**Background**

Owners of mid-sized gardens prune hedges and fruit trees several times a year and end up with heaps of branches. They want to chip them at home with a mains-powered garden chipper on wheels, used by one person and kept in a shed. We are a sheet-metal and tube shop and plan to build 3,000 a year.

**Goals**

- Chip green branches up to 30 mm thick continuously, at 8 m a minute or more, and single ones up to 45 mm.
- Deliver chips no wider than 20 mm, fit for mulch.
- Collect at least 45 litres of chips, about 13 kg when wet, which one person can take away and empty.
- Let one person tip the machine and wheel it over lawn and gravel.
- Allow the cutters to be resharpened and reset.

**Constraints**

- Supply: a 230 V, 50 Hz household socket on a 16 A breaker, through an ordinary earthed extension lead.
- Size: no more than 1,100 mm long, 750 mm wide (garden gates) and 1,200 mm high, handles included.
- Mass: no more than 60 kg.
- Outdoor use with splashing water: IP44.
- Reach to the cutters through the feed opening should follow ISO 13857, for adults and children.
- The machine must not run with the collector or the feed chute removed, must not restart by itself after a power cut, and must come to rest within 5 seconds.
- Factory cost: no more than 260 euros, for a shop price near 600 euros.
- No single new tool may cost more than 20,000 euros.

**Design reasoning**

**What the socket leaves for cutting**

1. **Power.** A 2,800 W motor draws 12.8 A, which leaves margin under a 16 A breaker. It gives 2,200 W at the shaft: at 2,800 rpm, 2,200 / 293 rad/s = 7.5 N m.

2. **Energy per cut.** Two blades at 2,800 rpm make 5,600 cuts a minute, so each cut gets 2,200 / 93.3 = 23.6 J. I estimate 0.024 J/mm² for a 2 mm chip, still to be tested. A 30 mm branch (707 mm²) then takes 17 J and can run steadily. A 45 mm branch (1,590 mm²) takes 38 J, so it draws on the roller's inertia and the motor's overload torque.

**From motor to chip**

3. **Drive.** The roller sits straight on the motor shaft. The alternative is a slow, quiet crushing roller. At 40 rpm the same power means 2,200 / 4.19 = 525 N m, which needs a gearbox and a housing to match. Direct drive passes 7.5 N m through an 8 x 7 key, with no belt or gears. The cost limit settles it.

4. **Bite.** The roller is 98 mm across and the blade edges sweep a radius of 51 mm, so each cut takes 2 mm. That feeds 2 x 5,600 = 11.2 m a minute. The branch is sheared against an anvil 1.1 mm from the blades.

5. **Cutters.** Blades and anvil are O1 tool steel. The blades are hardened to 57 HRC; the anvil only at its edge, so that its threads stay tough. The anvil's bolts pass through slots that allow 5 mm inward and 1.5 mm outward, for welding scatter and sharpening. Slots alone would let a loosened anvil slide into the blades, so a half-round steel stop fills the slot ahead of each bolt, all but 0.25 mm. One bolt can still slide back while the other comes forward, until the anvil jams between the cheeks. It has 2 mm of play there and is about 60 mm deep when worn out, and its edge reaches 22 mm past the bolts. So askew it comes forward 0.25 + 22 x 2 / 60 = 0.98 mm, and the gap is 52.1 - 51.04 = 1.06 mm. Welding scatter of 0.3 mm between the cheeks would use that up: 0.25 + 22 x 2.3 / 60 = 1.09 mm. So the anvil must be made wider, to suit each housing; 1 mm of play would give 0.62 mm. Stops 1 to 6.5 mm long, in steps of 0.25 mm, come in the box; the model shows 4.5 mm ones, a step shorter than those to be fitted. Once the shortest no longer fits, the anvil is replaced.

6. **Housing.** A die-cast housing would break the tool limit. It is welded from plate instead: 8 mm cheeks, a 4 mm rolled hood and a 5 mm anvil bed. Welded cheeks are not truly parallel, so the roller's outer end runs in a self-aligning bearing, which accepts 1.5 degrees. The bearing's outer ring can float in its cap, because the motor already locates the roller.

**Letting branches in and keeping hands out**

7. **Hopper.** Its top slopes at 45 degrees, with the mouth 599 mm from the blades. A moulded hopper this size would again need too dear a tool, so it is folded and welded from 1.5 mm steel.

8. **Guard.** A 3 mm plate across the hopper has two 52 mm holes at floor level, joined by a 12 mm slit, 390 mm from the blades. ISO 13857 asks for 850 mm for adults and 900 mm for children. Even the adults' extra 460 mm along the slope would add 325 mm to the height, giving about 1,370 mm against the 1,200 allowed. Holes under 45 mm would stop the branches asked for. So the guard must move to the hopper's mouth, and the mouth out to 900 mm from the blades. At 45 degrees that makes about 1,260 mm high and 1,120 mm long, so slope, bag and grip must be reworked to fit. Behind the guard, a slit rubber baffle stops flying chips.

**Getting chips out**

9. **Screen.** Chips leave through 24 square holes of 14 mm, 19.8 mm across corners, in a 5 mm steel screen under the roller. Slots 15 mm wide would limit a chip in one direction only; a flat one could pass edgeways. Pieces that cannot pass go round again.

10. **Bag position.** A 45 litre bag hung ahead of the deck, 400 mm wide and 390 mm high, would be 290 mm deep and bring the length to about 1,200 mm. Under the deck the bag adds only its handle. It hangs on a 10 mm rod hoop that slides in guides folded from the deck, and it draws right out after 380 mm. The cloth is stitched shut round the hoop at front and rear, because a drawer pushed home without it would still close the bag switch. A magnet keeps it shut. The front frame has no cross member between the feet, since that would block the bag.

**Carrying and rolling**

11. **Frame.** Tubes of 22 x 2 mm are welded to a 3 mm deck. A 20 mm square tube behind the motor bed carries its load toward the deck's sides. Stress in the deck when the machine is tipped is estimated at 110 MPa, to be tested.

12. **Wheels.** They are 254 mm across, on a 16 mm axle. With 60 kg on two wheels and a bump doubling it, each takes 590 N, 39.5 mm outside the axle tube: 23.3 N m / 402 mm³ = 58 MPa.

**Stopping it**

13. **Interlocks.** A no-volt switch needs a fresh press after any interruption. Its coil is in series with the stop button, thermal trip, bag switch and hopper switch. A bolt on the bag's front reaches its switch through a narrow tunnel, and the switch opens within the first 3 mm of travel. The motor has a 2 s run-down brake.

**How the pieces are made**

- Frame tubes, grip and bag hoop: bent (the axle tube and the square tube are only sawn), welded and powder coated.
- Deck, hopper, guard, housing plates, screen and anvil stops: laser cut, and folded or rolled where they are not flat; holes too near a bend are drilled afterwards. The anvil stops are ground to 4.8 mm, so that the washers clamp the 5 mm bed and not them.
- Roller: C45, turned, slotted and milled; its bearing seat is ground.
- Bearing cap: welded, then bored, so that welding cannot distort the seat.
- Axle and spacer: free-cutting steel, zinc plated.
- Wheel centres, plug, bag handle and switch cover: injection moulded, with drafted walls.
- Tyres, feet and outlet pad: compression moulded.
- Gasket, baffle and bag panels: cut on steel-rule dies.
- Blades and anvil: sawn from flat bar, drilled, hardened and ground.
- Window and bag board: laser cut. Bag clips: extruded PVC.
- Bought: wired motor with switchgear, mains inlet, microswitches, bearing, magnet and fasteners.

**Order of assembly**

1. Weld and coat the frame, housing, hopper, grip and bag hoop.
2. Fit the feet, axle and wheels; then the outlet pad, window, magnet and bag switch under its cover.
3. Fit the anvil and hopper switch to the housing. Put spacer and key on the motor shaft, and bolt the housing to the motor.
4. Press the bearing onto the roller and screw on the blades at the bench. Fit the roller and centre bolt.
5. Slide the cap over the bearing, bolt and plug it. Set the anvil with a feeler. Then take out one anvil bolt at a time, put in the longest stop that fits, and turn the roller by hand.
6. Bolt the motor to the deck, raise the screen from below and wire the switches.
7. Fit the baffle, guard and grip to the hopper, and bolt it on over its gasket.
8. Stitch the bag round its hoop, clip it and slide it in.

**Check against the brief**

- 30 mm at 8 m a minute: 11.2 m by calculation; to be tested.
- Single 45 mm branches: they pass the 52 mm holes if straight; the cut is to be tested.
- Chips under 20 mm wide: to be tested. The 14 mm square holes, 19.8 mm across corners, hold back any stiff piece that is wider; clogging is to be tested.
- 45 litres, 13 kg: met on volume, about 54 litres. The bag is designed for 150 N; to be tested, as is whether one person can carry and empty it full, with a handle only at its front.
- Tipping and wheeling by one person: about 150 N at the grip, an estimate to be tested. The longer hopper, 34 N more at 0.42 m behind the axle, lowers that to (150 x 0.46 - 34 x 0.42) / 0.67 = about 82 N. Whether the machine then stands firm while branches are pushed in must be tested too, since 82 N down on the grip tips it; if it rocks, the axle must move back.
- Resharpening: provided for light regrinds; the feed with ground-down blades is to be tested. Taking 2 mm off a blade cuts its bite to about 1.1 mm and the feed to 6 m a minute, below the 8 asked. So the instructions call for new blades once 1 mm is off: 1.55 mm x 5,600 = 8.7 m.
- Supply: met at full load, 12.8 A against 16 A. A 45 mm branch asks for about 12.8 x 38 / 23.6 = 20.6 A while it lasts, which must be checked against the trip curves of the socket's breaker and the motor's own 14 A one. That and the starting current are to be tested through a long extension lead.
- Size: met as drawn, about 910 x 658 x 1,045 mm against 1,100 x 750 x 1,200. Missed with the longer hopper at 45 degrees, 1,120 mm long and 1,260 mm high, until slope, bag and grip are reworked.
- Mass: to be weighed with the longer hopper. The pieces as drawn come to about 55 kg. The longer hopper adds about 0.3 m x 1 m x 11.8 kg/m² = 3.5 kg, which makes 58.5 kg before its larger guard and the second switch. That is too near 60 kg to call met.
- IP44: motor and inlet are rated so; the whole machine is to be tested.
- ISO 13857: missed, 390 mm against 850 for adults and 900 for children. A child's arm is not kept out.
- Interlocks and restart: met by the circuit when the hopper or the bag drawer is off. The cloth is stitched round its hoop, so that neither goes in alone.
- Rest within 5 s: the brake is rated 2 s; to be tested with the roller.
- 260 euros: not costed. Direct drive, the welded housing and the sheet hopper serve it, but the parts must be priced before release, longer hopper and second switch included.
- Tool limit: not costed. The wheel centre's mould, for a 215 mm part with two slides, is likely to be among the dearest, so a toolmaker must price it first.

Three weak spots remain. The anvil's play can still let it reach the blades if its bolts loosen. The screen's holes come within 9 mm of the blades and are guarded only by the bag, one plain microswitch and the brake. A second switch in series, forced open as the drawer leaves and held open until it returns, must back up the first. Its kind, its place on the deck and its lead have to be worked out, and so has the way it meets a drawer with 1.5 mm of lift. While the anvil is being set its stops are out, and it can be pushed into the blades, so the roller must be turned by hand after setting.

The model that follows has neither the longer hopper, the second switch nor the wider anvil yet. I won't release it without all three.

design.py (build123d, millimetres) builds the pieces and their assembly, and ends with product, the parts list, where each made piece names the folder of its shop programs. Its other words: bodies: what moves as one, the first standing still; joins: how the copies of a body hold; joints: a tree, each at 0 in the pose drawn; after: joints that move first; holds_by: the pair that keeps a setting, or hand, or load; flexible: thin and springy; stops: copies that meet at the end of a range; followers: pushed along until they touch; cables: drawn only; order: each copy with the way it comes from, and how far; show: about six seconds of the product at work; set: formed after fitting; comes_out: pulls right out; carries: the load of its use; yearly: how many are made in a year; spec: the ratings, loads, sizes and flows of such a product. Part 1 of 2:

FILE: design.py
"""Electric drum chipper: a two-blade roller on a 2800 W motor, with feed hopper, wheeled frame and bag drawer."""
from math import cos, radians, sin, sqrt, tan

from build123d import *


def slope(angle):
    return tan(radians(angle))


# Frame: the axle lies on y = 0, the feet and the bag's handle toward -y
TUBE_D, TUBE_WALL, TUBE_R = 22, 2, 60
FRAME_X, HOOP_TOP = 221, 530
RUNNER_L, RUNNER_FALL = 453, 16
LEG_L, LEG_LEAN = 486, 19
NOSE_L, NOSE_LEAN = 117, 59
KNEE_R, NOSE_R = 35, 55  # tighter, to leave the bender a straight between them
COPE = 8.5  # from the axle to a coped tube end
AXLE_D, AXLE_L, AXLE_TUBE_WALL, PIN_D = 16, 658, 2.5, 4
FOOT_D, FOOT_H, FOOT_PLATE_D, FOOT_PLATE_T, FOOT_RECESS, FOOT_LEAD = 80, 18, 50, 8, 8, 7
SLEEVE_6, SLEEVE_8, SLEEVE_GRIP = (6.2, 8, 2.5), (8.4, 12, 4), 0.3  # screws through rubber bear on steel spacers, pushed into it
WHEEL_D, WHEEL_X, RIM_D, RIM_W, RIM_BED_D, DISH_D = 254, 280, 215, 64, 206, 150
HUB_D, HUB_L, HUB_BORE, WHEEL_WALL, SPOKES = 48, 72, 16.5, 3, 8
TREAD_W, GROOVES, GROOVE_PITCH, TYRE_BORE = 46, 5, 8, 201.5  # the tyre is stretched on
WASHER_16, END_PLAY = 3, 0.5
SHEET, DECK_T = 2, 3  # brackets and deck; every fold has an inside radius of one thickness
DECK_Z, DECK_REAR = 431, 11
GUIDE_H, GUIDE_W, GUIDE_END, DECK_NOTCH = 28.5, 15.5, -356, (191, -342)
RAMP_L, RAMP_FALL = 13, 25  # a ramp at each guide's mouth lifts the drawer in
RAIL_L, RAIL_B, RAIL_T, RAIL_Y, RAIL_LEAD = 325, 10, 6, -172, 60  # the rails leave the drawer 1.5 of lift
CROSS_L, CROSS_B, CROSS_WALL = 360, 20, 2  # a square tube takes the motor bed's load to the deck's sides
PAD_NUT, COVER_NUT = (8.7, 12), (7.1, 20)  # clinched standoffs, flush below, where the drawer passes
LIP_W, LIP_H = 280, 24
BED_T, BED_L, BED_W = 3, 170, 184
WINDOW_AT, WINDOW_L, WINDOW_W, WINDOW_LAP, WINDOW_T = (50, -48), 120, 44, 16, 3
PAD_Y, PAD_L, PAD_W, PAD_H, PAD_INSET = -202, 136, 176, 21, 9.5
OUTLET_Y, OUTLET, PAD_WALL, PAD_TOP, PAD_SQUEEZE = -211, (98, 134, 2), 4, 10, 1  # the screen drops through the outlet

# Motor: IEC frame 90's foot holes 140 x 125 and shaft 24 x 50 with a DIN 6885 key 8 x 7; its face is the maker's own
AXIS_Y, AXIS_Z, MOTOR_H = -205, 540, 90
MOTOR_FEET, MOTOR_FEET_X, MOTOR_FOOT_T = (125, 140), 100, 8
MOTOR_D, SHIELD_D, STATOR_D, SHIELD_L, FIN_END, MOTOR_L, FINS = 172, 160, 148, 14, 182, 258, 48
PILOT_D, FACE_PCD, SHAFT_D, SHAFT_L, SHOULDER_D = 50, 86, 24, 50, 30
KEY_W, KEY_H, KEY_L, KEY_DEPTH, KEYWAY_TO = 8, 7, 28, 4, 15.3
BOX_X, BOX_L, BOX_W, BOX_TOP, LEAD_Z = 90, 138, 102, 129, 102
SWITCH_X, SWITCH_BASE, FLAP, KNOB_D, NECK_D = 110, (56, 92, 9), (46, 52, 22), 40, 26
BUTTON_B, BUTTON_H, BUTTON_Y, BUTTON_TRAVEL = 16, 8, 11, 3

# Cutter, about the roller's middle; "feed" sizes run along the hopper (w) and across it, upward (t)
HOUSING_X, HOUSING_W, CHEEK_T, HOOD_T = -126, 96, 8, 4
HOUSING_FRONT, HOUSING_TOP, HOUSING_HEEL, HOOD_R, HOOD_INSET = 78, 87, 70, 58, 2
OPENING_D, CAP_D, CAP_T, CAP_PCD = 106, 148, 4, 130
BOSS_D, BOSS_L, SPIGOT_D, SEAT_Z, PLUG_T = 55, 36, 52, 5, 3
PLUG_SKIRT, PLUG_BEAD, PLUG_GROOVE_D, PLUG_GROOVE, PLUG_GAP = 7.2, 47.8, 48.4, (4.5, 7.5), 26  # four tabs snap into a groove
BEARING_BORE, BEARING_D, BEARING_W = 20, 47, 18  # self-aligning bearing 2204: it takes 1.5 degrees of the welded housing's skew
STUB_D, BEARING_FLOAT = 20.01, 1  # k6; the motor locates the roller, and the cap slides over the outer ring
CIRCLIP_D, CIRCLIP_T, CIRCLIP_GROOVE = 49.5, 1.75, 1.85  # circlip DIN 472 47: it stops a loose roller short of the cap
# Blades sweep a radius of 51: they bite 2 and pass the anvil at 1.1, 5600 times a minute
ROLLER_D, ROLLER_L, ROLLER_X, SPACER_D, SPACER_L = 98, 100, -4, 34, 5  # drum and blades fill the outer cheek's opening
SHROUD_D, COLLAR_D, COLLAR_L = 46, 26, 1.5  # the shroud runs close in the boss and keeps fibres from the bearing
BORE_L, KEYWAY_L, RELIEF_D, CENTRE_HOLE = 47, 34, 32, 8.5
SEAT_H, POCKET_H, POCKET_Y, POCKET_R, BLADE_TAP, BLADE_DRILL = 36.7, 24, 14, 2, 15, 18
BLADE_W, BLADE_T, BLADE_TIP, BLADE_BEVEL, BLADE_HOLE, BOLT_PITCH = 40, 7.8, 25, 35, 24, 50  # ground from 40 x 8 bar
ANVIL_EDGE, ANVIL_RISE, ANVIL_L, ANVIL_T, ANVIL_BEVEL, ANVIL_HOLE = 52.1, 15, 65, 10, 60, 40
ANVIL_BED_T, REAR_WALL, ANVIL_IN, ANVIL_OUT = 5, 60, 5, 1.5  # the anvil is set in after each sharpening
ANVIL_STOP = (8.6, 4.5, 4.8)  # it fills the slot ahead of an anvil bolt; drawn 0.25 shorter than the one to be fitted; other lengths come in the box
SCREEN_T, SCREEN_R, SCREEN_ARC, SCREEN_LOW, SCREEN_TOP, SCREEN_BOLT_Z, SCREEN_PLAY = 5, 85, 40, -63, -14, -25, 0.3
SCREEN_HOLE, HOLES_X, HOLES_TURN = 14, (-31.5, -10.5, 10.5, 31.5), (-32, -19.2, -6.4, 6.4, 19.2, 32)  # square, 19.8 across corners
BREAKER_Z, BREAKER_T, BREAKER_L, BREAKER_TAB = 14, 4, 19, 12
FEED_ANGLE, INLET_W, INLET_T, FLANGE_T = 45, 96, 6, 6
GASKET_T, GASKET_GAP = 2, 1.7  # self-adhesive, on the housing's flange; squeezed 15%
FLANGE_B, FLANGE_LOW, FLANGE_HIGH, INLET_LOW, INLET_HIGH = 130, -98, 49, -70, 20
FLANGE_BOLTS, EAR_R = [(-32, 40), (32, 40), (0, -100)], 11  # the lower bolt stands on an ear, clear of the anvil bed's weld

# Hopper and grip
HOPPER_T, HOPPER_TOP, THROAT_LOW, THROAT_B, TAPER = 1.5, 30, -70, 99, 8
KINK_W, MOUTH_W, FLOOR_FALL, MOUTH_FALL = 468, 650, 9.5, 24.5
GRIP_D, GRIP_WALL, GRIP_X, GRIP_W, GRIP_ROOT, GRIP_SPLAY, GRIP_R = 16, 1.2, 130, 709, 612, 14, (50, 35)
GRIP_BOLT_W, GRIP_BOLT_PITCH, GRIP_PLATE_L = 623, 100, 52
TRAY_FROM, TRAY_BOLT, TRAY_RIM, TRAY_TO, TRAY_B, TRAY_H = 150, 172, 202, 264, 252, 10
GUARD_BOLT_W, BAFFLE_BOLT_W, INNER_BOLT_PITCH = 456, 416, 60
GUARD_W, GUARD_B, GUARD_T, GUARD_FEET, ANGLE_LEG = 441, 184, 3, 148, 28
FEED_D, FEED_PITCH, FEED_SLIT = 52, 68, 12
BAFFLE_W, BAFFLE_B, BAFFLE_H, BAFFLE_T, SLITS, SLIT_L, SLIT_PITCH = 400, 170, 135, 3, 6, 95, 24
CLAMP_T, CLAMP_PITCH, CLAMP_B = 10, 110, 160

# Bag drawer
ROD_D, ROD_R, BAG_X, BAG_FRONT = 10, 15, 198, -386
BAG_REAR, BAG_LOW = -7, 25  # the bag hangs ahead of the axle tube and above the feet
BOARD_T = 4  # a board keeps the full bag's bottom flat
CLOTH, SEAM, STRIP_T, STRIP_ARC, WRAP_ARC, HEM_ARC = 1, 12, 1.6, 285, 270, 320
SIDE_RIM, SIDE_STRIP, REAR_STRIP, STRIP_GAP, STRIP_BITE = 290, 318, 352, 24, 0.2
PLATE_T, PLATE_TOP, GUSSET_L, HANDLE_Z, STRIKER_X, STRIKER_L = 3, 458, 40, 443, 162, 55
HANDLE_PITCH, HANDLE_REACH, HANDLE_R, HANDLE_B, HANDLE_H, HANDLE_END = 120, 44, 20, 20, 30, 4
MAGNET_D, MAGNET_T = 20, 6

# Switches and wiring
COVER_AT, COVER, COVER_WALL, COVER_SCREWS = (STRIKER_X, -326), (50, 90, 26), 2, [(-15, 33), (15, -33)]
TUNNEL_B, TUNNEL_L, FUNNEL_L = 10, 26, 8  # too narrow for a finger; the plunger lies 34 behind its mouth
MICRO, MICRO_HOLES = (28, 10, 16), [(-11.1, 2.8), (11.1, 13.1)]  # holes as DIN 41635 form A, 22.2 x 10.3 across the corners
MICRO_REACH, MICRO_TRAVEL, MICRO_SPARE, MICRO_T = 29, 4, 3, -52  # it trips at 1, is pressed 4 and has 3 to spare
MAINS_X, MAINS_Y, MAINS_Z, MAINS_PITCH = 226, 90, -46, 70  # behind the cowl; the coupler passes under the rear hoop
GLAND_X, GLAND_L, LEAD_D, CLIP_Y, CLIP_ARM = (32, 148), 16, 6, (-170, -225), 9
DECK_EARTH, LUG_T, LUG_L = (184, -272), 0.8, 18

AXLE_Z = WHEEL_D / 2
AXLE_TUBE_L = 2 * (WHEEL_X - HUB_L / 2 - WASHER_16 - END_PLAY)
PIN_X = WHEEL_X + HUB_L / 2 + WASHER_16 + END_PLAY + PIN_D / 2
RUN = RUNNER_L - TUBE_R * slope((90 + RUNNER_FALL + LEG_LEAN) / 2)
FOOT_Y = -RUN * cos(radians(RUNNER_FALL)) - TUBE_R * sin(radians(RUNNER_FALL)) - FOOT_LEAD
FOOT_PLATE_Z = AXLE_Z - RUN * sin(radians(RUNNER_FALL)) - TUBE_R * (1 - cos(radians(RUNNER_FALL))) - TUBE_D / 2 - FOOT_PLATE_T
DECK_X = FRAME_X - TUBE_D / 2
DECK_FRONT = BAG_FRONT + PLATE_T / 2 + MAGNET_T
HOUSING_DROP = AXIS_Z - DECK_Z - PAD_H + PAD_SQUEEZE
BED_H = AXIS_Z - MOTOR_H - DECK_Z
CHEEK_X = HOUSING_W / 2 + CHEEK_T
BED_X = HOUSING_X + CHEEK_X + MOTOR_FEET_X
INNER_B = HOUSING_W - 2
FRONT_WALL = HOUSING_FRONT - HOOD_INSET - HOOD_T
COLLAR_X = -CHEEK_X - SEAT_Z
STUB_X = COLLAR_X - BEARING_W + 0.5
ROLLER_END = ROLLER_X + ROLLER_L / 2
SHOULDER_X = ROLLER_END + SPACER_L
KEY_X = ROLLER_END - 2 - KEY_L / 2
FLANGE_W = INLET_W + INLET_T + GASKET_GAP
THROAT_W = FLANGE_W + FLANGE_T
KINK_T = THROAT_LOW - (KINK_W - THROAT_W) * slope(FLOOR_FALL)
MOUTH_T = KINK_T - (MOUTH_W - KINK_W) * slope(MOUTH_FALL)
CEILING = HOPPER_TOP - HOPPER_T
STRIP_R = ROD_D / 2 + CLOTH - STRIP_BITE + STRIP_T
BAG_Z = DECK_Z - GUIDE_H + DECK_T + STRIP_R + 0.2
BAG_Y, BAG_L, BAG_H = (BAG_FRONT + BAG_REAR) / 2, BAG_REAR - BAG_FRONT, BAG_Z - BAG_LOW
FRONT_STRIP = (REAR_STRIP - STRIP_GAP) / 2
FRONT_STRIP_X = (FRONT_STRIP + STRIP_GAP) / 2
STRIKER_TIP = BAG_FRONT - PLATE_T / 2 + STRIKER_L
GUARD_FOOT = (GUARD_BOLT_W - 2 - KINK_W) / cos(radians(FLOOR_FALL))

X, Y, Z = Vector(1, 0, 0), Vector(0, 1, 0), Vector(0, 0, 1)
ON = (Align.CENTER, Align.CENTER, Align.MIN)
UNDER = (Align.CENTER, Align.CENTER, Align.MAX)
FEED = Rot(FEED_ANGLE, 0, 0)  # y is w, z is t
ANVIL = Pos(0, ANVIL_EDGE, 0) * Rot(ANVIL_RISE, 0, 0)  # at the anvil's edge, z = 0 its top
FLOOR = Pos(0, KINK_W, KINK_T) * Rot(-FLOOR_FALL, 0, 0)  # at the kink, z = 0 the hopper's underside
APRON = Pos(0, KINK_W, KINK_T) * Rot(-MOUTH_FALL, 0, 0)
MAINS = Plane((MAINS_X, MAINS_Y, MAINS_Z), x_dir=-Z, z_dir=Y).location


def grid(length, width, x=0, y=0):
    return [(x + i * length / 2, y + j * width / 2) for i in (-1, 1) for j in (-1, 1)]


def pair(pitch):
    return (-pitch / 2, pitch / 2)


def side_view(frame, y, z):
    point = (frame * Pos(0, y, z)).position
    return (point.Y, point.Z)


def at(point, way):
    """The place of a screw, nut or washer whose axis points that way."""
    way = Vector(way)
    return Plane(point, x_dir=Y if abs(way.X) > 0.9 else X, z_dir=way).location


def half_width(w):
    return THROAT_B / 2 + (w - THROAT_W) * slope(TAPER)


PAD_SCREWS = grid(PAD_L - 2 * PAD_INSET, PAD_W - 2 * PAD_INSET, HOUSING_X, PAD_Y)
WINDOW_SCREWS = grid(WINDOW_L + WINDOW_LAP, WINDOW_W + WINDOW_LAP, *WINDOW_AT)
COVER_HOLES = [(COVER_AT[0] + x, COVER_AT[1] + y) for x, y in COVER_SCREWS]
MOTOR_BOLTS = grid(*MOTOR_FEET, BED_X, AXIS_Y)
FACE_BOLTS = grid(FACE_PCD / sqrt(2), FACE_PCD / sqrt(2))
CAP_BOLTS = grid(CAP_PCD / sqrt(2), CAP_PCD / sqrt(2))
CLIP_SCREWS = [(COVER_AT[0] + CLIP_ARM, y) for y in CLIP_Y]
SWITCH_SCREWS = [side_view(FEED, FLANGE_W - MICRO_REACH + w, MICRO_T + t) for t, w in MICRO_HOLES]
FOOT_HOLES = [(x, FOOT_Y, FOOT_PLATE_Z + FOOT_PLATE_T - AXLE_Z) for x in pair(2 * FRAME_X)]
SCREEN_BOLTS = [((0, -FRONT_WALL - HOOD_T, SCREEN_BOLT_Z), -Y), *[((x, REAR_WALL + ANVIL_BED_T, SCREEN_BOLT_Z), Y) for x in pair(BOLT_PITCH)]]


def folded(points, thickness, radius=None):
    """The section of a bent sheet whose middle runs through the points."""
    with BuildSketch() as section:
        with BuildLine():
            FilletPolyline(points, radius=radius or 1.5 * thickness)
        trace(line_width=thickness)
    return section.sketch


def bent_tube(path, d, wall=None):
    with BuildPart() as tube:
        with BuildSketch(Plane(path @ 0, z_dir=path % 0)):
            Circle(d / 2)
            if wall:
                Circle(d / 2 - wall, mode=Mode.SUBTRACT)
        sweep(path=path)
    return tube.part


def turned(profile, arc=360):
    """The solid of a profile of (radius, z) about the z axis."""
    with BuildPart() as solid:
        with BuildSketch(Plane.XZ):
            Polygon(*profile, align=None)
        revolve(axis=Axis.Z, revolution_arc=arc)
    return solid.part


def make_ring(bore, outside, thickness):
    return turned([(bore / 2, 0), (outside / 2, 0), (outside / 2, thickness), (bore / 2, thickness)])


# Frame, about the axle

def rear_hoop_path():
    top = HOOP_TOP - AXLE_Z
    return Wire(FilletPolyline((-FRAME_X, 0, COPE), (-FRAME_X, 0, top), (FRAME_X, 0, top), (FRAME_X, 0, COPE), radius=TUBE_R).edges())


def front_frame_path():
    # Open between the feet, so that the bag draws out
    runner = -Y.rotate(Axis.X, RUNNER_FALL)
    heel = runner * RUNNER_L
    knee = heel + Z.rotate(Axis.X, -LEG_LEAN) * LEG_L
    nose = knee + Z.rotate(Axis.X, NOSE_LEAN) * NOSE_L
    side, radii = [runner * COPE, heel, knee, nose], [TUBE_R, KNEE_R, NOSE_R]
    return Wire(FilletPolyline([p - X * FRAME_X for p in side] + [p + X * FRAME_X for p in side[::-1]], radius=radii + radii[::-1]).edges())


def coped(path):
    with BuildPart() as tube:
        add(bent_tube(path, TUBE_D, TUBE_WALL))
        Cylinder(TUBE_D / 2, AXLE_TUBE_L, rotation=(0, 90, 0), mode=Mode.SUBTRACT)
    return tube.part


def make_rear_hoop():
    return coped(rear_hoop_path())


def make_front_frame():
    tube = coped(front_frame_path())
    with BuildPart() as frame:
        add(tube)
        with Locations([at(p, -Z) for p in FOOT_HOLES]):  # room for the foot bolts' tips
            Hole(5, 6)
    return frame.part


def make_axle_tube():
    return make_ring(TUBE_D - 2 * AXLE_TUBE_WALL, TUBE_D, AXLE_TUBE_L)


def make_axle():
    with BuildPart() as axle:
        Cylinder(AXLE_D / 2, AXLE_L)
        chamfer(axle.edges().filter_by(GeomType.CIRCLE), 1)
        with Locations((0, 0, -PIN_X), (0, 0, PIN_X)):
            Cylinder(PIN_D / 2, 2 * AXLE_D, rotation=(0, 90, 0), mode=Mode.SUBTRACT)
    return axle.part


def make_foot_plate():
    return make_ring(8, FOOT_PLATE_D, FOOT_PLATE_T)  # tapped M8


def make_foot():
    r, seat, bore = FOOT_D / 2, FOOT_PLATE_D / 2 + 0.2, (SLEEVE_8[1] - SLEEVE_GRIP) / 2
    with BuildPart() as foot:
        add(turned([(bore, FOOT_RECESS), (12, FOOT_RECESS), (12.5, 0), (18, 0), (19, FOOT_RECESS), (r - 9, FOOT_RECESS), (r - 8, 0),  # hollow sole
                    (r, 0), (r, FOOT_H), (seat, FOOT_H), (seat, FOOT_PLATE_Z), (bore, FOOT_PLATE_Z)]))
        fillet(foot.edges().filter_by(GeomType.CIRCLE).group_by(SortBy.RADIUS)[-1], 2)
    return foot.part


def make_deck():
    mid, wall, low = -DECK_T / 2, DECK_X - DECK_T / 2, DECK_T / 2 - GUIDE_H
    rear, front = DECK_REAR - 2 * DECK_T, DECK_FRONT + 2 * DECK_T
    notch_x, notch_y = DECK_NOTCH
    with BuildPart() as deck:
        with BuildSketch(Plane.XZ.offset(-rear)):  # the top with both bag guides
            add(folded([(GUIDE_W - DECK_X, low), (-wall, low), (-wall, mid), (wall, mid), (wall, low), (DECK_X - GUIDE_W, low)], DECK_T))
        extrude(amount=rear - front)
        with BuildSketch(Plane.YZ.offset(notch_x), Plane.YZ.offset(-notch_x - 20)):  # the guides end in a lead-in
            Polygon((notch_y, 1), (DECK_FRONT, 1), (DECK_FRONT, -GUIDE_H), (GUIDE_END, -GUIDE_H), (GUIDE_END, -19), (notch_y, -9), align=None)
        extrude(amount=20, mode=Mode.SUBTRACT)
        with BuildSketch(Plane.YZ.offset(DECK_X - GUIDE_W), Plane.YZ.offset(2 * DECK_T - DECK_X)):
            add(folded([(GUIDE_END + 1, low), (GUIDE_END - 4, low), (GUIDE_END - 4 - RAMP_L, low - RAMP_L * slope(RAMP_FALL))], DECK_T))
        extrude(amount=GUIDE_W - 2 * DECK_T)
        with BuildSketch(Plane.YZ):
            add(folded([(rear - 1, mid), (DECK_REAR + mid, mid), (DECK_REAR + mid, -20)], DECK_T))  # rear flange
        extrude(amount=DECK_X - 4 * DECK_T, both=True)
        with BuildSketch(Plane.YZ):
            add(folded([(front + 1, mid), (DECK_FRONT - mid, mid), (DECK_FRONT - mid, LIP_H)], DECK_T))
        extrude(amount=LIP_W / 2, both=True)
        with BuildSketch():  # openings and holes
            with Locations((HOUSING_X, OUTLET_Y)):
                RectangleRounded(*OUTLET)
            with Locations(WINDOW_AT):
                RectangleRounded(WINDOW_L, WINDOW_W, 4)
            for places, d in ((MOTOR_BOLTS, 24), (PAD_SCREWS, PAD_NUT[0]), (COVER_HOLES, COVER_NUT[0]), (WINDOW_SCREWS, 5.4), (CLIP_SCREWS, 4), ([DECK_EARTH], 5)):
                with Locations(places):
                    Circle(d / 2)
        extrude(amount=-DECK_T, mode=Mode.SUBTRACT)
        with Locations(at((0, DECK_FRONT, HANDLE_Z - DECK_Z), -Y)):
            Hole(2.25, DECK_T)
    return deck.part

def make_motor_bed():
    y, z = (BED_W - BED_T) / 2, BED_H - BED_T / 2
    with BuildPart() as bed:
        with BuildSketch(Plane.YZ):
            add(folded([(-y, 0), (-y, z), (y, z), (y, 0)], BED_T))
        extrude(amount=BED_L / 2, both=True)
        with Locations(grid(*MOTOR_FEET)):
            Hole(4.5)
    return bed.part


def make_cross_tube():
    with BuildPart() as tube:
        with BuildSketch(Plane.YZ):
            RectangleRounded(CROSS_B, CROSS_B, 1.5 * CROSS_WALL)
            offset(amount=-CROSS_WALL, mode=Mode.SUBTRACT)
        extrude(amount=CROSS_L / 2, both=True)
    return tube.part


def make_guide_rail():
    y, z = RAIL_L / 2, RAIL_T / 2
    with BuildPart() as rail:
        with BuildSketch(Plane.YZ):
            Polygon((-y + z * slope(RAIL_LEAD), -z), (y, -z), (y, z), (-y - z * slope(RAIL_LEAD), z), align=None)
        extrude(amount=RAIL_B / 2, both=True)
    return rail.part


def pad_room():
    """Cored from below, so that the housing squeezes only a thin wall."""
    with BuildPart() as room:
        with BuildSketch():
            Rectangle(PAD_L - 2 * PAD_WALL, PAD_W - 2 * PAD_WALL)
            with Locations((0, OUTLET_Y - PAD_Y)):
                Rectangle(OUTLET[0] + 2 * PAD_WALL, OUTLET[1] + 2 * PAD_WALL, mode=Mode.SUBTRACT)
            with Locations([(x - HOUSING_X, y - PAD_Y) for x, y in PAD_SCREWS]):
                Rectangle(2 * PAD_INSET, 2 * PAD_INSET, mode=Mode.SUBTRACT)
        extrude(amount=PAD_H - PAD_TOP)
    return room.part


def make_outlet_pad():
    with BuildPart() as pad:
        with BuildSketch():
            RectangleRounded(PAD_L, PAD_W, 3)
            with Locations((0, OUTLET_Y - PAD_Y)):
                RectangleRounded(*OUTLET, mode=Mode.SUBTRACT)
        extrude(amount=PAD_H)
        add(pad_room(), mode=Mode.SUBTRACT)
        with Locations([(x - HOUSING_X, y - PAD_Y, PAD_H) for x, y in PAD_SCREWS]):
            CounterBoreHole((PAD_NUT[0] - SLEEVE_GRIP) / 2, 5.5, PAD_H + DECK_T - PAD_NUT[1] - 0.5)
    return pad.part

def make_window():
    with BuildPart() as window:
        with BuildSketch():
            RectangleRounded(WINDOW_L + 2 * WINDOW_LAP, WINDOW_W + 2 * WINDOW_LAP, 6)
            with Locations([(x - WINDOW_AT[0], y - WINDOW_AT[1]) for x, y in WINDOW_SCREWS]):
                Circle(2.5, mode=Mode.SUBTRACT)
        extrude(amount=WINDOW_T)
    return window.part


def funnel(half):
    front = -COVER[1] / 2
    side = [(half + 5, front - 2), (half, front + FUNNEL_L), (half, front + TUNNEL_L)]
    with BuildSketch() as plan:
        Polygon(*side, *[(-x, y) for x, y in side[::-1]], align=None)
    return plan.sketch


def cover_room():
    length, width, height = COVER
    with BuildPart() as room:
        with BuildSketch():
            RectangleRounded(length - 2 * COVER_WALL, width - 2 * COVER_WALL, 2)
            add(funnel(TUNNEL_B / 2 + 1.4), mode=Mode.SUBTRACT)  # two ribs lead the striker to the plunger
            add(funnel(TUNNEL_B / 2))
        extrude(amount=height - COVER_WALL, taper=1)
        with BuildSketch(Plane.XZ.offset(-width / 2)):  # way in for the lead
            Trapezoid(LEAD_D + 2, LEAD_D + 2, 87, align=(Align.CENTER, Align.MIN))
        extrude(amount=4, both=True)
    return room.part


def make_switch_cover():
    length, width, height = COVER
    seat, switch_top = COVER_NUT[1] - DECK_T, HANDLE_Z - DECK_Z + MICRO[1] / 2
    with BuildPart() as cover:
        with BuildSketch():
            RectangleRounded(length, width, 2 + COVER_WALL)
        extrude(amount=height, taper=1)
        fillet(cover.edges().group_by(Axis.Z)[-1], 2)
        add(cover_room(), mode=Mode.SUBTRACT)
        with Locations([(x, y, seat) for x, y in COVER_SCREWS]):  # pillars
            Cone(4.4, 4.6, height - 1 - seat, align=ON)
            Cone(2.7, 2.8, height - seat, align=ON, mode=Mode.SUBTRACT)
        with Locations([(x, STRIKER_TIP + MICRO_REACH - z - COVER_AT[1], switch_top) for x, z in MICRO_HOLES]):
            Cone(3, 3.2, height - 1 - switch_top, align=ON)  # bosses for the switch
            Cylinder(1.15, 7.2, align=ON, mode=Mode.SUBTRACT)
    return cover.part


# Wheel: +z is its outer side

def wheel_pockets():
    """The profile, through the middle of the walls, of all that is cored from the inner side."""
    hub, dish, bed = (d / 2 for d in (HUB_D, DISH_D, RIM_BED_D))
    return [(10, 0), (10, HUB_L / 2 - 2), (hub - 2, HUB_L / 2 - 2), (hub - 2, 0), (dish + 1.5, 0), (dish + 2, 25), (bed - 2, 28), (bed - 2, 0)]


def make_wheel_centre():
    bore, hub, dish, bed, rim = (d / 2 for d in (HUB_BORE, HUB_D, DISH_D, RIM_BED_D, RIM_D))
    end, side, web, wall = HUB_L / 2, RIM_W / 2, WHEEL_WALL / 2, WHEEL_WALL
    rings = [p for k in range(1, 5) for p in ((dish + 6.5 * k, side - 6 + 1.2 * k), (dish + 6.5 * k + 1, side - 4.8 + 1.2 * k))]
    with BuildPart() as wheel:
        add(turned([(bore, end), (hub - 0.6, end), (hub, web), (dish, web), (dish + 0.5, side - 4.8), *rings, (rim, side), (rim, side - wall),
                    (bed, side - wall - 1), (bed, wall + 1 - side), (rim, wall - side), (rim, -side), (bed - wall + 0.4, -side),  # inner side
                    (bed - wall - 0.6, side - 4.5), (dish + wall + 0.5, side - 7.8), (dish + wall, -web), (hub - wall, -web),
                    (hub - wall - 0.6, end - wall), (bore + wall + 0.6, end - wall), (bore + wall - 0.6, -end), (bore, -end)]))
        with BuildPart(mode=Mode.PRIVATE) as spoke:
            with BuildSketch(Plane.XZ):
                with BuildLine():
                    ThreePointArc((hub - 1.5, end - 2), ((hub + dish) / 2, 19), (dish + 1.5, side - 6))
                    Polyline((dish + 1.5, side - 6), (dish + 1.5, 0), (hub - 1.5, 0), (hub - 1.5, end - 2))
                make_face()
            extrude(amount=wall, both=True)
            with BuildSketch(Plane.YZ):
                Trapezoid(wall, end, 89.2, align=(Align.CENTER, Align.MIN))
            extrude(amount=rim, mode=Mode.INTERSECT)
        with BuildPart(mode=Mode.PRIVATE) as rib:
            with BuildSketch(Plane.XZ):
                Polygon(*wheel_pockets(), (bed - 2, -20), (10, -20), align=None)
            extrude(amount=wall, both=True)
            with BuildSketch(Plane.YZ):
                Polygon((-0.7, -20), (0.7, -20), (1.35, end), (-1.35, end), align=None)
            extrude(amount=rim, mode=Mode.INTERSECT)
        with PolarLocations(0, SPOKES):
            add([spoke.part, rib.part])
    return wheel.part


def make_tyre():
    bed, rim, r, side, tread = TYRE_BORE / 2, RIM_D / 2, WHEEL_D / 2, RIM_W / 2 - WHEEL_WALL, TREAD_W / 2
    with BuildPart() as tyre:
        with BuildSketch(Plane.XZ):
            with BuildLine():
                Polyline((bed, 0), (bed, side - 1), (rim, side), (rim + 1, side + 1.5))
                RadiusArc((rim + 1, side + 1.5), (r - 1, tread), 25)
                ThreePointArc((r - 1, tread), (r, 0), (r - 1, -tread))
                RadiusArc((r - 1, -tread), (rim + 1, -side - 1.5), 25)
                Polyline((rim + 1, -side - 1.5), (rim, -side), (bed, 1 - side), (bed, 0))
            make_face()
            with Locations((r - 0.5, 0)), GridLocations(0, GROOVE_PITCH, 1, GROOVES):
                Trapezoid(4, 5, 80, rotation=90, mode=Mode.SUBTRACT)
        revolve(axis=Axis.Z)
    return tyre.part


# Cutter housing, about the roller's middle

def cheek():
    corner = (INLET_W - HOUSING_TOP * sin(radians(FEED_ANGLE))) / cos(radians(FEED_ANGLE))
    with BuildSketch() as outline:
        Polygon((-HOUSING_FRONT, HOUSING_TOP), (-HOUSING_FRONT, -HOUSING_DROP), (HOUSING_HEEL, -HOUSING_DROP),
                side_view(FEED, INLET_W, FLANGE_LOW + 2), (corner, HOUSING_TOP), align=None)
        fillet(outline.vertices().sort_by_distance((-HOUSING_FRONT, HOUSING_TOP))[0], HOOD_R)
    return outline.sketch


def make_outer_cheek():
    with BuildPart() as plate:
        extrude(cheek(), CHEEK_T)
        Hole(OPENING_D / 2)
        with Locations(CAP_BOLTS):
            Hole(4)  # tapped M8
    return plate.part


def make_inner_cheek():
    with BuildPart() as plate:
        extrude(cheek(), CHEEK_T)
        Hole(PILOT_D / 2 + 0.15)  # takes the motor's pilot
        with Locations([at(p, -Z) for p in FACE_BOLTS]):
            CounterSinkHole(4.5, 9, counter_sink_angle=90)
        with Locations(SWITCH_SCREWS):
            Hole(1.5)  # tapped M3
    return plate.part


def make_hood():
    front, top = -FRONT_WALL - HOOD_T / 2, HOUSING_TOP - HOOD_INSET - HOOD_T / 2
    end = (INLET_W - (top + HOOD_T / 2) * sin(radians(FEED_ANGLE))) / cos(radians(FEED_ANGLE))
    with BuildPart() as hood:
        with BuildSketch(Plane.YZ):
            add(folded([(front, -HOUSING_DROP), (front, top), (end, top)], HOOD_T, HOOD_R - HOOD_INSET - HOOD_T / 2))
        extrude(amount=HOUSING_W / 2, both=True)
        with Locations((0, front, BREAKER_Z)):
            Box(BREAKER_TAB + 0.6, 2 * HOOD_T, BREAKER_T + 0.6, mode=Mode.SUBTRACT)
        with Locations(at(*SCREEN_BOLTS[0])):
            Hole(2.75, HOOD_T)
    return hood.part


def make_chip_breaker():
    with BuildPart() as breaker:
        Box(INNER_B, BREAKER_L, BREAKER_T, align=(Align.CENTER, Align.MIN, Align.CENTER))
        Box(BREAKER_TAB, HOOD_T, BREAKER_T, align=(Align.CENTER, Align.MAX, Align.CENTER))
    return breaker.part


def make_anvil_bed():
    wall, lean = REAR_WALL + ANVIL_BED_T / 2, radians(FEED_ANGLE - ANVIL_RISE)
    length = (INLET_W - ANVIL_EDGE * cos(radians(FEED_ANGLE)) + ANVIL_T * sin(lean)) / cos(lean)
    y, z = side_view(ANVIL, length, -ANVIL_T - ANVIL_BED_T / 2)
    with BuildPart() as bed:
        with BuildSketch(Plane.YZ):
            add(folded([(wall, -HOUSING_DROP), (wall, z - (y - wall) * slope(ANVIL_RISE)), (y, z)], ANVIL_BED_T))
        extrude(amount=HOUSING_W / 2, both=True)
        with BuildSketch(Plane(ANVIL)):  # slots to set the cutting gap
            with Locations([(x, ANVIL_HOLE + (ANVIL_OUT - ANVIL_IN) / 2) for x in pair(BOLT_PITCH)]):
                SlotOverall(8 + ANVIL_IN + ANVIL_OUT, 9, rotation=90)
        extrude(amount=-ANVIL_T - ANVIL_BED_T, mode=Mode.SUBTRACT)
        with Locations([at(*bolt) for bolt in SCREEN_BOLTS[1:]]):
            Hole(2.75, ANVIL_BED_T)
    return bed.part


def flange(thickness, hole, high, notched):
    """One layer of the joint between housing and hopper; the notch passes the hopper switch's plunger."""
    with BuildPart() as layer:
        with BuildSketch() as outline:
            with Locations((0, (FLANGE_LOW + FLANGE_HIGH) / 2)):
                RectangleRounded(FLANGE_B, FLANGE_HIGH - FLANGE_LOW, 4)
            with Locations(FLANGE_BOLTS[-1]):
                Circle(EAR_R)
            fillet(outline.vertices().filter_by_position(Axis.X, -2 * EAR_R, 2 * EAR_R), 6)
            with Locations((0, (INLET_LOW + high) / 2)):
                Rectangle(HOUSING_W, high - INLET_LOW, mode=Mode.SUBTRACT)
            with Locations(FLANGE_BOLTS):
                Circle(hole / 2, mode=Mode.SUBTRACT)
            if notched:
                with Locations((-FLANGE_B / 2, MICRO_T)):
                    SlotOverall(FLANGE_B - 2 * CHEEK_X, 7, mode=Mode.SUBTRACT)
        extrude(amount=thickness)
    return layer.part


def make_inlet_flange():
    return flange(INLET_T, 6, INLET_HIGH, True)  # tapped M6


def make_gasket():
    return flange(GASKET_T, 7, INLET_HIGH, True)


def make_hopper_flange():
    return flange(FLANGE_T, 6.6, CEILING - 0.5, False)


def make_screen():
    front, rear = SCREEN_T / 2 + SCREEN_PLAY - FRONT_WALL, REAR_WALL - SCREEN_T / 2
    middle, vee = (front + rear) / 2, SCREEN_LOW - SCREEN_R * (1 / cos(radians(SCREEN_ARC)) - 1)
    knee = vee + (rear - middle) * slope(SCREEN_ARC)
    with BuildPart() as screen:
        with BuildSketch(Plane.YZ):
            add(folded([(front, SCREEN_TOP), (front, knee), (middle, vee), (rear, knee), (rear, SCREEN_TOP)], SCREEN_T, [1.5 * SCREEN_T, SCREEN_R, 1.5 * SCREEN_T]))
        extrude(amount=INNER_B / 2, both=True)
        with Locations([Pos(x, middle, SCREEN_LOW + SCREEN_R) * Rot(turn, 0, 0) for x in HOLES_X for turn in HOLES_TURN]):
            Box(SCREEN_HOLE, SCREEN_HOLE, 2 * SCREEN_R, align=UNDER, mode=Mode.SUBTRACT)
        with Locations([at(*bolt) for bolt in SCREEN_BOLTS]):
            Hole(2.5, 12)  # tapped M5
    return screen.part


def make_roller():
    end, far, r = ROLLER_END, ROLLER_END - ROLLER_L, ROLLER_D / 2
    bore, relief, floor, bolt, stub = SHAFT_D / 2, RELIEF_D / 2, end - BORE_L, CENTRE_HOLE / 2, STUB_D / 2
    heel = BLADE_TIP - BLADE_W
    with BuildPart() as roller:
        with BuildSketch():
            Polygon((STUB_X, bolt), (floor, bolt), (floor, relief), (end - KEYWAY_L, relief), (end - KEYWAY_L, bore), (end - 0.5, bore), (end, bore + 0.5),
                    (end, r - 1), (end - 1, r), (far + 1, r), (far, r - 1), (far, SHROUD_D / 2), (COLLAR_X + COLLAR_L, SHROUD_D / 2),
                    (COLLAR_X + COLLAR_L, COLLAR_D / 2), (COLLAR_X, COLLAR_D / 2), (COLLAR_X, stub), (STUB_X + 1, stub), (STUB_X, stub - 1), align=None)
        revolve(axis=Axis.X)
        with Locations((end, 0, 0)):
            Box(KEYWAY_L, KEYWAY_TO, KEY_W, align=(Align.MAX, Align.MIN, Align.CENTER), mode=Mode.SUBTRACT)
        for turn in (0, 180):
            with BuildSketch(Plane.YZ.rotated((turn, 0, 0))) as notch:  # blade seat and chip pocket
                Polygon((heel, r), (heel, SEAT_H), (POCKET_Y, SEAT_H), (POCKET_Y, POCKET_H), (r, POCKET_H), (r, r), align=None)
                fillet(notch.vertices().sort_by_distance((POCKET_Y, POCKET_H))[0], POCKET_R)
            extrude(amount=ROLLER_L, both=True, mode=Mode.SUBTRACT)
            with Locations([Rot(turn, 0, 0) * Pos(ROLLER_X + x, BLADE_TIP - BLADE_HOLE, SEAT_H) for x in pair(BOLT_PITCH)]):
                Hole(5, BLADE_TAP)  # tapped M10
                Hole(4.25, BLADE_DRILL)
    return roller.part


def knife(length, width, thickness, bevel):
    """A flat bar whose edge lies along x, on its working face z = 0."""
    with BuildPart() as bar:
        with BuildSketch(Plane.YZ):
            Polygon((0, 0), (width, 0), (width, thickness), (thickness / slope(bevel), thickness), align=None)
        extrude(amount=length / 2, both=True)
    return bar.part


def make_blade():
    with BuildPart() as blade:
        add(knife(ROLLER_L, BLADE_W, BLADE_T, BLADE_BEVEL))
        with Locations([at((x, BLADE_HOLE, 0), -Z) for x in pair(BOLT_PITCH)]):
            CounterSinkHole(5.5, 11.2, counter_sink_angle=90)
    return blade.part


def make_anvil():
    with BuildPart() as anvil:
        add(knife(INNER_B, ANVIL_L, ANVIL_T, ANVIL_BEVEL))
        with Locations([(x, ANVIL_HOLE) for x in pair(BOLT_PITCH)]):
            Hole(4)  # tapped M8
    return anvil.part


def make_anvil_stop():
    width, length, thickness = ANVIL_STOP
    with BuildPart() as stop:
        with BuildSketch():
            with Locations((0, width)):
                SlotOverall(2 * width, width, rotation=90)
            Rectangle(2 * width, length, align=(Align.CENTER, Align.MIN), mode=Mode.INTERSECT)
        extrude(amount=thickness)
    return stop.part


def make_spacer():
    return make_ring(SHAFT_D + 0.2, SPACER_D, SPACER_L)


def make_cap_disc():
    with BuildPart() as disc:
        add(make_ring(SPIGOT_D + 0.3, CAP_D, CAP_T))
        with Locations(CAP_BOLTS):
            Hole(5)  # the cap finds its centre on the bearing before it is tightened
    return disc.part


def make_cap_boss():
    seat, groove = BEARING_D / 2, SEAT_Z + BEARING_W + BEARING_FLOAT
    near, far = (BOSS_L - depth for depth in PLUG_GROOVE)
    return turned([(seat, 0), (SPIGOT_D / 2, 0), (SPIGOT_D / 2, CAP_T), (BOSS_D / 2, CAP_T), (BOSS_D / 2, BOSS_L), (seat + 0.5, BOSS_L),
                   (seat, BOSS_L - 0.5), (seat, near), (PLUG_GROOVE_D / 2, near), (PLUG_GROOVE_D / 2, far), (seat, far),
                   (seat, groove + CIRCLIP_GROOVE), (CIRCLIP_D / 2, groove + CIRCLIP_GROOVE), (CIRCLIP_D / 2, groove), (seat, groove)])


def plug_gaps():
    """Two crossed grooves leave four tabs of the plug's skirt."""
    with BuildPart() as gaps:
        with BuildSketch(Plane.XZ, Plane.YZ):
            Trapezoid(PLUG_GAP, PLUG_SKIRT, 88, align=(Align.CENTER, Align.MAX))
        extrude(amount=BOSS_D, both=True)
    return gaps.part


def make_plug():
    skirt, bead, r, catch = BEARING_D / 2 - 0.05, PLUG_BEAD / 2, BOSS_D / 2, -PLUG_GROOVE[0]
    crest = catch - (bead - skirt)  # the bead lets go on a 45 degree face
    with BuildPart() as plug:
        add(turned([(0, 0.8), (skirt - 1.3, 0.8), (skirt - 1.1, -PLUG_SKIRT), (skirt - 0.4, -PLUG_SKIRT), (bead, crest - 0.4), (bead, crest),
                    (skirt, catch), (skirt, 0), (r, 0), (r - 0.1, PLUG_T), (0, PLUG_T)]))
        fillet(plug.edges().group_by(Axis.Z)[-1].filter_by(GeomType.CIRCLE), 1.5)
        add(plug_gaps(), mode=Mode.SUBTRACT)
        with Locations((0, r)):  # notch for a screwdriver
            Box(8, 6, 1.2, align=ON, mode=Mode.SUBTRACT)
    return plug.part


# Hopper: y is w, z is t

def tapered(inset, start, end):
    """The hopper's plan, drawn in by the inset."""
    a, b = (half_width(w) - inset / cos(radians(TAPER)) for w in (start, end))
    with BuildSketch() as plan:
        Polygon((-a, start), (a, start), (b, end), (-b, end), align=None)
    return plan.sketch


def hopper_walls():
    # The mouth's edges are deburred by hand before coating
    # The brake can't fold so deep a channel: the side toward the motor is welded in
    with BuildPart() as walls:
        for inset, mode in ((0, Mode.ADD), (HOPPER_T, Mode.SUBTRACT)):
            with BuildPart(mode=mode) as duct:
                with BuildSketch(Plane.XY.offset(HOPPER_TOP - inset)):
                    add(tapered(inset, THROAT_W - 5, MOUTH_W + 5))
                extrude(amount=MOUTH_T - HOPPER_TOP - 10)
                fillet(duct.edges().group_by(Axis.Z)[-1].sort_by(Axis.X)[0], 2 * HOPPER_T - inset)
        with BuildSketch(Plane.YZ):
            Polygon((THROAT_W, HOPPER_TOP + 1), (THROAT_W, THROAT_LOW), (KINK_W, KINK_T), (MOUTH_W, MOUTH_T), (MOUTH_W, HOPPER_TOP + 1), align=None)
        extrude(amount=MOUTH_W, both=True, mode=Mode.INTERSECT)
    return walls.part


def hopper_part(mode):
    with BuildPart() as part:
        add(hopper_walls())
        with Locations((0, 0, CEILING)):
            Box(MOUTH_W, 2 * MOUTH_W, MOUTH_W, align=(Align.MIN, Align.MIN, Align.MAX), mode=mode)
    return part.part


def make_hopper_side():
    return hopper_part(Mode.INTERSECT)

def make_hopper_shell():
    rows = ((GRIP_BOLT_W, GRIP_BOLT_PITCH), (GUARD_BOLT_W, INNER_BOLT_PITCH), (BAFFLE_BOLT_W, INNER_BOLT_PITCH))
    with BuildPart() as shell:
        add(hopper_part(Mode.SUBTRACT))
        with Locations([(x, w, HOPPER_TOP) for w, pitch in rows for x in pair(pitch)]):
            Hole(3.3, HOPPER_T)
    return shell.part


def make_hopper_floor():
    mid = HOPPER_T / 2
    start = side_view(FLOOR, (INLET_W - KINK_W) / cos(radians(FLOOR_FALL)), mid)  # a tongue bridges the joint and pilots the hopper
    kink = side_view(FLOOR, mid * slope((MOUTH_FALL - FLOOR_FALL) / 2), mid)
    end = side_view(APRON, (MOUTH_W - KINK_W) / cos(radians(MOUTH_FALL)) - 1, mid)
    with BuildPart() as floor:
        with BuildSketch(Plane.YZ):
            add(folded([start, kink, end], HOPPER_T))
        extrude(amount=MOUTH_W, both=True)
        extrude(tapered(HOPPER_T, INLET_W - 5, MOUTH_W + 5), MOUTH_T - 10, mode=Mode.INTERSECT)
        with Locations([FLOOR * Pos(x, GUARD_FOOT, 0) for x in pair(GUARD_FEET)] + [APRON * Pos(x, TRAY_BOLT, 0) for x in pair(GRIP_BOLT_PITCH)]):
            Hole(3.3)
    return floor.part


def make_feed_guard():
    top, floor = CEILING - GUARD_T / 2, side_view(FLOOR, (GUARD_W - KINK_W) / cos(radians(FLOOR_FALL)), HOPPER_T)[1]
    w, t = side_view(FLOOR, GUARD_FOOT + 11, HOPPER_T + GUARD_T / 2)
    with BuildPart() as guard:
        with BuildSketch(Plane.YZ):
            add(folded([(GUARD_W + ANGLE_LEG, top), (GUARD_W, top), (GUARD_W, t + (w - GUARD_W) * slope(FLOOR_FALL)), (w, t)], GUARD_T))
        extrude(amount=GUARD_B / 2, both=True)
        with BuildSketch(Plane.XZ.offset(-GUARD_W).shift_origin((0, GUARD_W, floor))) as opening:  # open to the floor: there is no sill
            with Locations([(x, FEED_D / 2) for x in pair(FEED_PITCH)]):
                Circle(FEED_D / 2)
            Rectangle(FEED_PITCH + 0.8 * FEED_D, 2 * FEED_SLIT)
            fillet(opening.vertices().group_by(Axis.Y)[-1], 2)
        extrude(amount=2 * ANGLE_LEG, both=True, mode=Mode.SUBTRACT)
        with Locations([(x, GUARD_BOLT_W, CEILING) for x in pair(INNER_BOLT_PITCH)]):
            Hole(4.35, GUARD_T)
        with Locations([FLOOR * Pos(x, GUARD_FOOT, HOPPER_T + GUARD_T) for x in pair(GUARD_FEET)]):
            Hole(3.3, GUARD_T)
    return guard.part

def make_baffle_mount():
    top = CEILING - SHEET / 2
    with BuildPart() as mount:
        with BuildSketch(Plane.YZ):
            add(folded([(BAFFLE_W + ANGLE_LEG, top), (BAFFLE_W, top), (BAFFLE_W, top - ANGLE_LEG)], SHEET))
        extrude(amount=CLAMP_B / 2, both=True)
        with Locations([(x, BAFFLE_BOLT_W, CEILING) for x in pair(INNER_BOLT_PITCH)]):
            Hole(4.35)
        with Locations([at((x, BAFFLE_W, CLAMP_T), Y) for x in pair(CLAMP_PITCH)]):
            Hole(3.3)
    return mount.part


def make_baffle():
    with BuildPart() as baffle:
        with BuildSketch():
            with Locations((0, 12 - BAFFLE_H / 2)):
                RectangleRounded(BAFFLE_B, BAFFLE_H, 4)
            with Locations((0, 12 - BAFFLE_H)), GridLocations(SLIT_PITCH, 0, SLITS, 1):
                SlotOverall(2 * SLIT_L, 3.2, rotation=90, mode=Mode.SUBTRACT)
            with GridLocations(CLAMP_PITCH, 0, 2, 1):
                Circle((SLEEVE_6[1] - SLEEVE_GRIP) / 2, mode=Mode.SUBTRACT)
        extrude(amount=BAFFLE_T)
    return baffle.part


def make_baffle_clamp():
    with BuildPart() as clamp:
        with BuildSketch():
            RectangleRounded(CLAMP_B, 20, 3)
            with GridLocations(CLAMP_PITCH, 0, 2, 1):
                Circle(3.3, mode=Mode.SUBTRACT)
        extrude(amount=SHEET)
    return clamp.part


def grip_path():
    top, root = CEILING - SHEET - GRIP_D / 2, GRIP_X - (GRIP_W - GRIP_ROOT) * slope(GRIP_SPLAY)
    w, t = side_view(APRON, 0, HOPPER_T + SHEET + GRIP_D / 2)
    low = t - (GRIP_W - w) * slope(MOUTH_FALL)
    side = [(root, GRIP_ROOT, top), (GRIP_X, GRIP_W, top), (GRIP_X, GRIP_W, low)]
    return Wire(FilletPolyline([(-x, y, z) for x, y, z in side] + side[::-1], radius=GRIP_R + GRIP_R[::-1]).edges())


def make_grip():
    return bent_tube(grip_path(), GRIP_D, GRIP_WALL)


def make_grip_plate():
    with BuildPart() as plate:
        extrude(tapered(2 * HOPPER_T + 1, MOUTH_W - GRIP_PLATE_L, MOUTH_W), SHEET)
        with Locations([(x, GRIP_BOLT_W) for x in pair(GRIP_BOLT_PITCH)]):
            Hole(3.3)
    return plate.part


def make_grip_tray():
    wall, edge = (TRAY_B - SHEET) / 2, TRAY_B / 2 - 2 * SHEET
    with BuildPart() as tray:
        with BuildSketch(Plane.XZ.offset(-TRAY_TO)):
            add(folded([(-wall, TRAY_H), (-wall, SHEET / 2), (wall, SHEET / 2), (wall, TRAY_H)], SHEET))
        extrude(amount=TRAY_TO - TRAY_RIM)
        with BuildSketch():
            Polygon((8 - edge, TRAY_FROM), (edge - 8, TRAY_FROM), (edge, TRAY_RIM), (-edge, TRAY_RIM), align=None)
            with Locations([(x, TRAY_BOLT) for x in pair(GRIP_BOLT_PITCH)]):
                Circle(3.3, mode=Mode.SUBTRACT)
        extrude(amount=SHEET)
    return tray.part


# Bag drawer, about the middle of its hoop; at a rod along x, the bag's inside is +y

def bag_hoop_path():
    # The ends are butt-welded under the rear strip
    y = BAG_L / 2
    return Wire(FilletPolyline((0.5, y), (BAG_X, y), (BAG_X, -y), (-BAG_X, -y), (-BAG_X, y), (-0.5, y), radius=ROD_R).edges())


def make_bag_hoop():
    return bent_tube(bag_hoop_path(), ROD_D)


def make_front_plate():
    # Too long to tumble: deburred by hand
    top, low, back = PLATE_TOP - BAG_Z, ROD_D / 2, GUSSET_L - PLATE_T / 2
    with BuildPart() as plate:
        with BuildSketch(Plane.XY.offset(low)):
            add(folded([(-BAG_X, back), (-BAG_X, 0), (BAG_X, 0), (BAG_X, back)], PLATE_T))
        extrude(amount=top - low)
        with BuildSketch(Plane.YZ):
            Polygon((9, top), (back, low + 6), (back, top), align=None)
        extrude(amount=BAG_X + PLATE_T, both=True, mode=Mode.SUBTRACT)
        with BuildSketch(Plane.XZ):
            with GridLocations(2 * FRONT_STRIP_X, 0, 2, 1):
                Rectangle(FRONT_STRIP + 2, 2 * STRIP_R + 2)
            with Locations([(x, HANDLE_Z - BAG_Z) for x in (*pair(HANDLE_PITCH), STRIKER_X)]):
                Circle(4.5)
        extrude(amount=PLATE_T, both=True, mode=Mode.SUBTRACT)
    return plate.part


def round_rod(inner, thickness, arc, length):
    with BuildPart() as sleeve:
        with BuildSketch():
            with Locations((0, inner + thickness / 2)):
                Rectangle(length, thickness)
        revolve(axis=Axis.X, revolution_arc=arc)
    return sleeve.part


def bag_rim(length, hem=False):
    """The tongue of cloth that is turned over a rod; a hem comes right round and is stitched shut below it."""
    with BuildPart() as rim:
        with Locations((0, (ROD_D + CLOTH) / 2)):
            Box(length, CLOTH, SEAM, align=UNDER)
        if hem:
            with Locations((0, (ROD_D - CLOTH) / 2, -0.35 * ROD_D)):
                Box(length, CLOTH, SEAM - 0.35 * ROD_D, align=UNDER)
        add(round_rod(ROD_D / 2, CLOTH, HEM_ARC if hem else WRAP_ARC, length))
    return rim.part


def make_bag_body():
    y, low = (BAG_L - ROD_D - CLOTH) / 2, CLOTH / 2 - BAG_H
    with BuildPart() as body:
        with BuildSketch(Plane.YZ):
            add(folded([(-y, -ROD_D), (-y, low), (y, low), (y, -ROD_D)], CLOTH))
        extrude(amount=BAG_X - ROD_D / 2 - 2 * CLOTH, both=True)
        with Locations([(x, -BAG_L / 2) for x in pair(2 * FRONT_STRIP_X)]):
            add(bag_rim(FRONT_STRIP, True))
        with Locations(Pos(0, BAG_L / 2, 0) * Rot(0, 0, 180)):
            add(bag_rim(REAR_STRIP, True))
    return body.part


def make_bag_side():
    x, y, low = (BAG_L - ROD_D - 3 * CLOTH) / 2, (ROD_D + CLOTH) / 2, 1.5 * CLOTH - BAG_H
    with BuildPart() as side:  # seam allowances on three edges
        with BuildSketch(Plane.XY.offset(-ROD_D)):
            add(folded([(-x, y + SEAM), (-x, y), (x, y), (x, y + SEAM)], CLOTH))
        extrude(amount=low + 1.5 * CLOTH + ROD_D)
        with BuildSketch(Plane.YZ):
            add(folded([(y, low + SEAM), (y, low), (y + SEAM, low)], CLOTH))
        extrude(amount=x - 5 * CLOTH, both=True)
        add(bag_rim(SIDE_RIM))
    return side.part


def make_bag_board():
    with BuildPart() as board:
        with BuildSketch():
            RectangleRounded(2 * BAG_X - ROD_D - 4 * CLOTH, BAG_L - ROD_D - 6 * CLOTH, 6)
        extrude(amount=BOARD_T)
    return board.part


def clip_strip(length):
    return round_rod(STRIP_R - STRIP_T, STRIP_T, STRIP_ARC, length)


def make_front_strip():
    return clip_strip(FRONT_STRIP)


def make_side_strip():
    return clip_strip(SIDE_STRIP)


def make_rear_strip():
    return clip_strip(REAR_STRIP)


def handle_sweep(section, start):
    x = HANDLE_PITCH / 2
    with BuildPart() as body:
        with BuildLine():
            FilletPolyline((-x, -start), (-x, -HANDLE_REACH), (x, -HANDLE_REACH), (x, -start), radius=HANDLE_R)
        with BuildSketch(Plane((-x, -start, 0), x_dir=X, z_dir=-Y)):
            add(section)
        sweep()
    return body.part


def handle_room():
    """Cored from below, 13 mm wide to hold an M8 nut."""
    with BuildSketch() as section:
        with BuildLine():
            Polyline((-6.55, 5), (-6.9, -HANDLE_H / 2), (6.9, -HANDLE_H / 2), (6.55, 5))
            ThreePointArc((6.55, 5), (0, HANDLE_H / 2 - 3.6), (-6.55, 5))
        make_face()
    return handle_sweep(section.sketch, 1).split(Plane((0, -HANDLE_END, 7), z_dir=(0, -1, -0.01)))


def make_bag_handle():
    with BuildSketch() as section:
        Ellipse(HANDLE_B / 2, HANDLE_H / 2)
        Polygon((-HANDLE_B / 2, 0), (0.8 - HANDLE_B / 2, -HANDLE_H / 2), (HANDLE_B / 2 - 0.8, -HANDLE_H / 2), (HANDLE_B / 2, 0), align=None)
    with BuildPart() as handle:
        add(handle_sweep(section.sketch, 0))
        add(handle_room(), mode=Mode.SUBTRACT)
        with Locations([at((x, 0, 0), Y) for x in pair(HANDLE_PITCH)]):
            Hole(4.25, HANDLE_END + 1)
    return handle.part
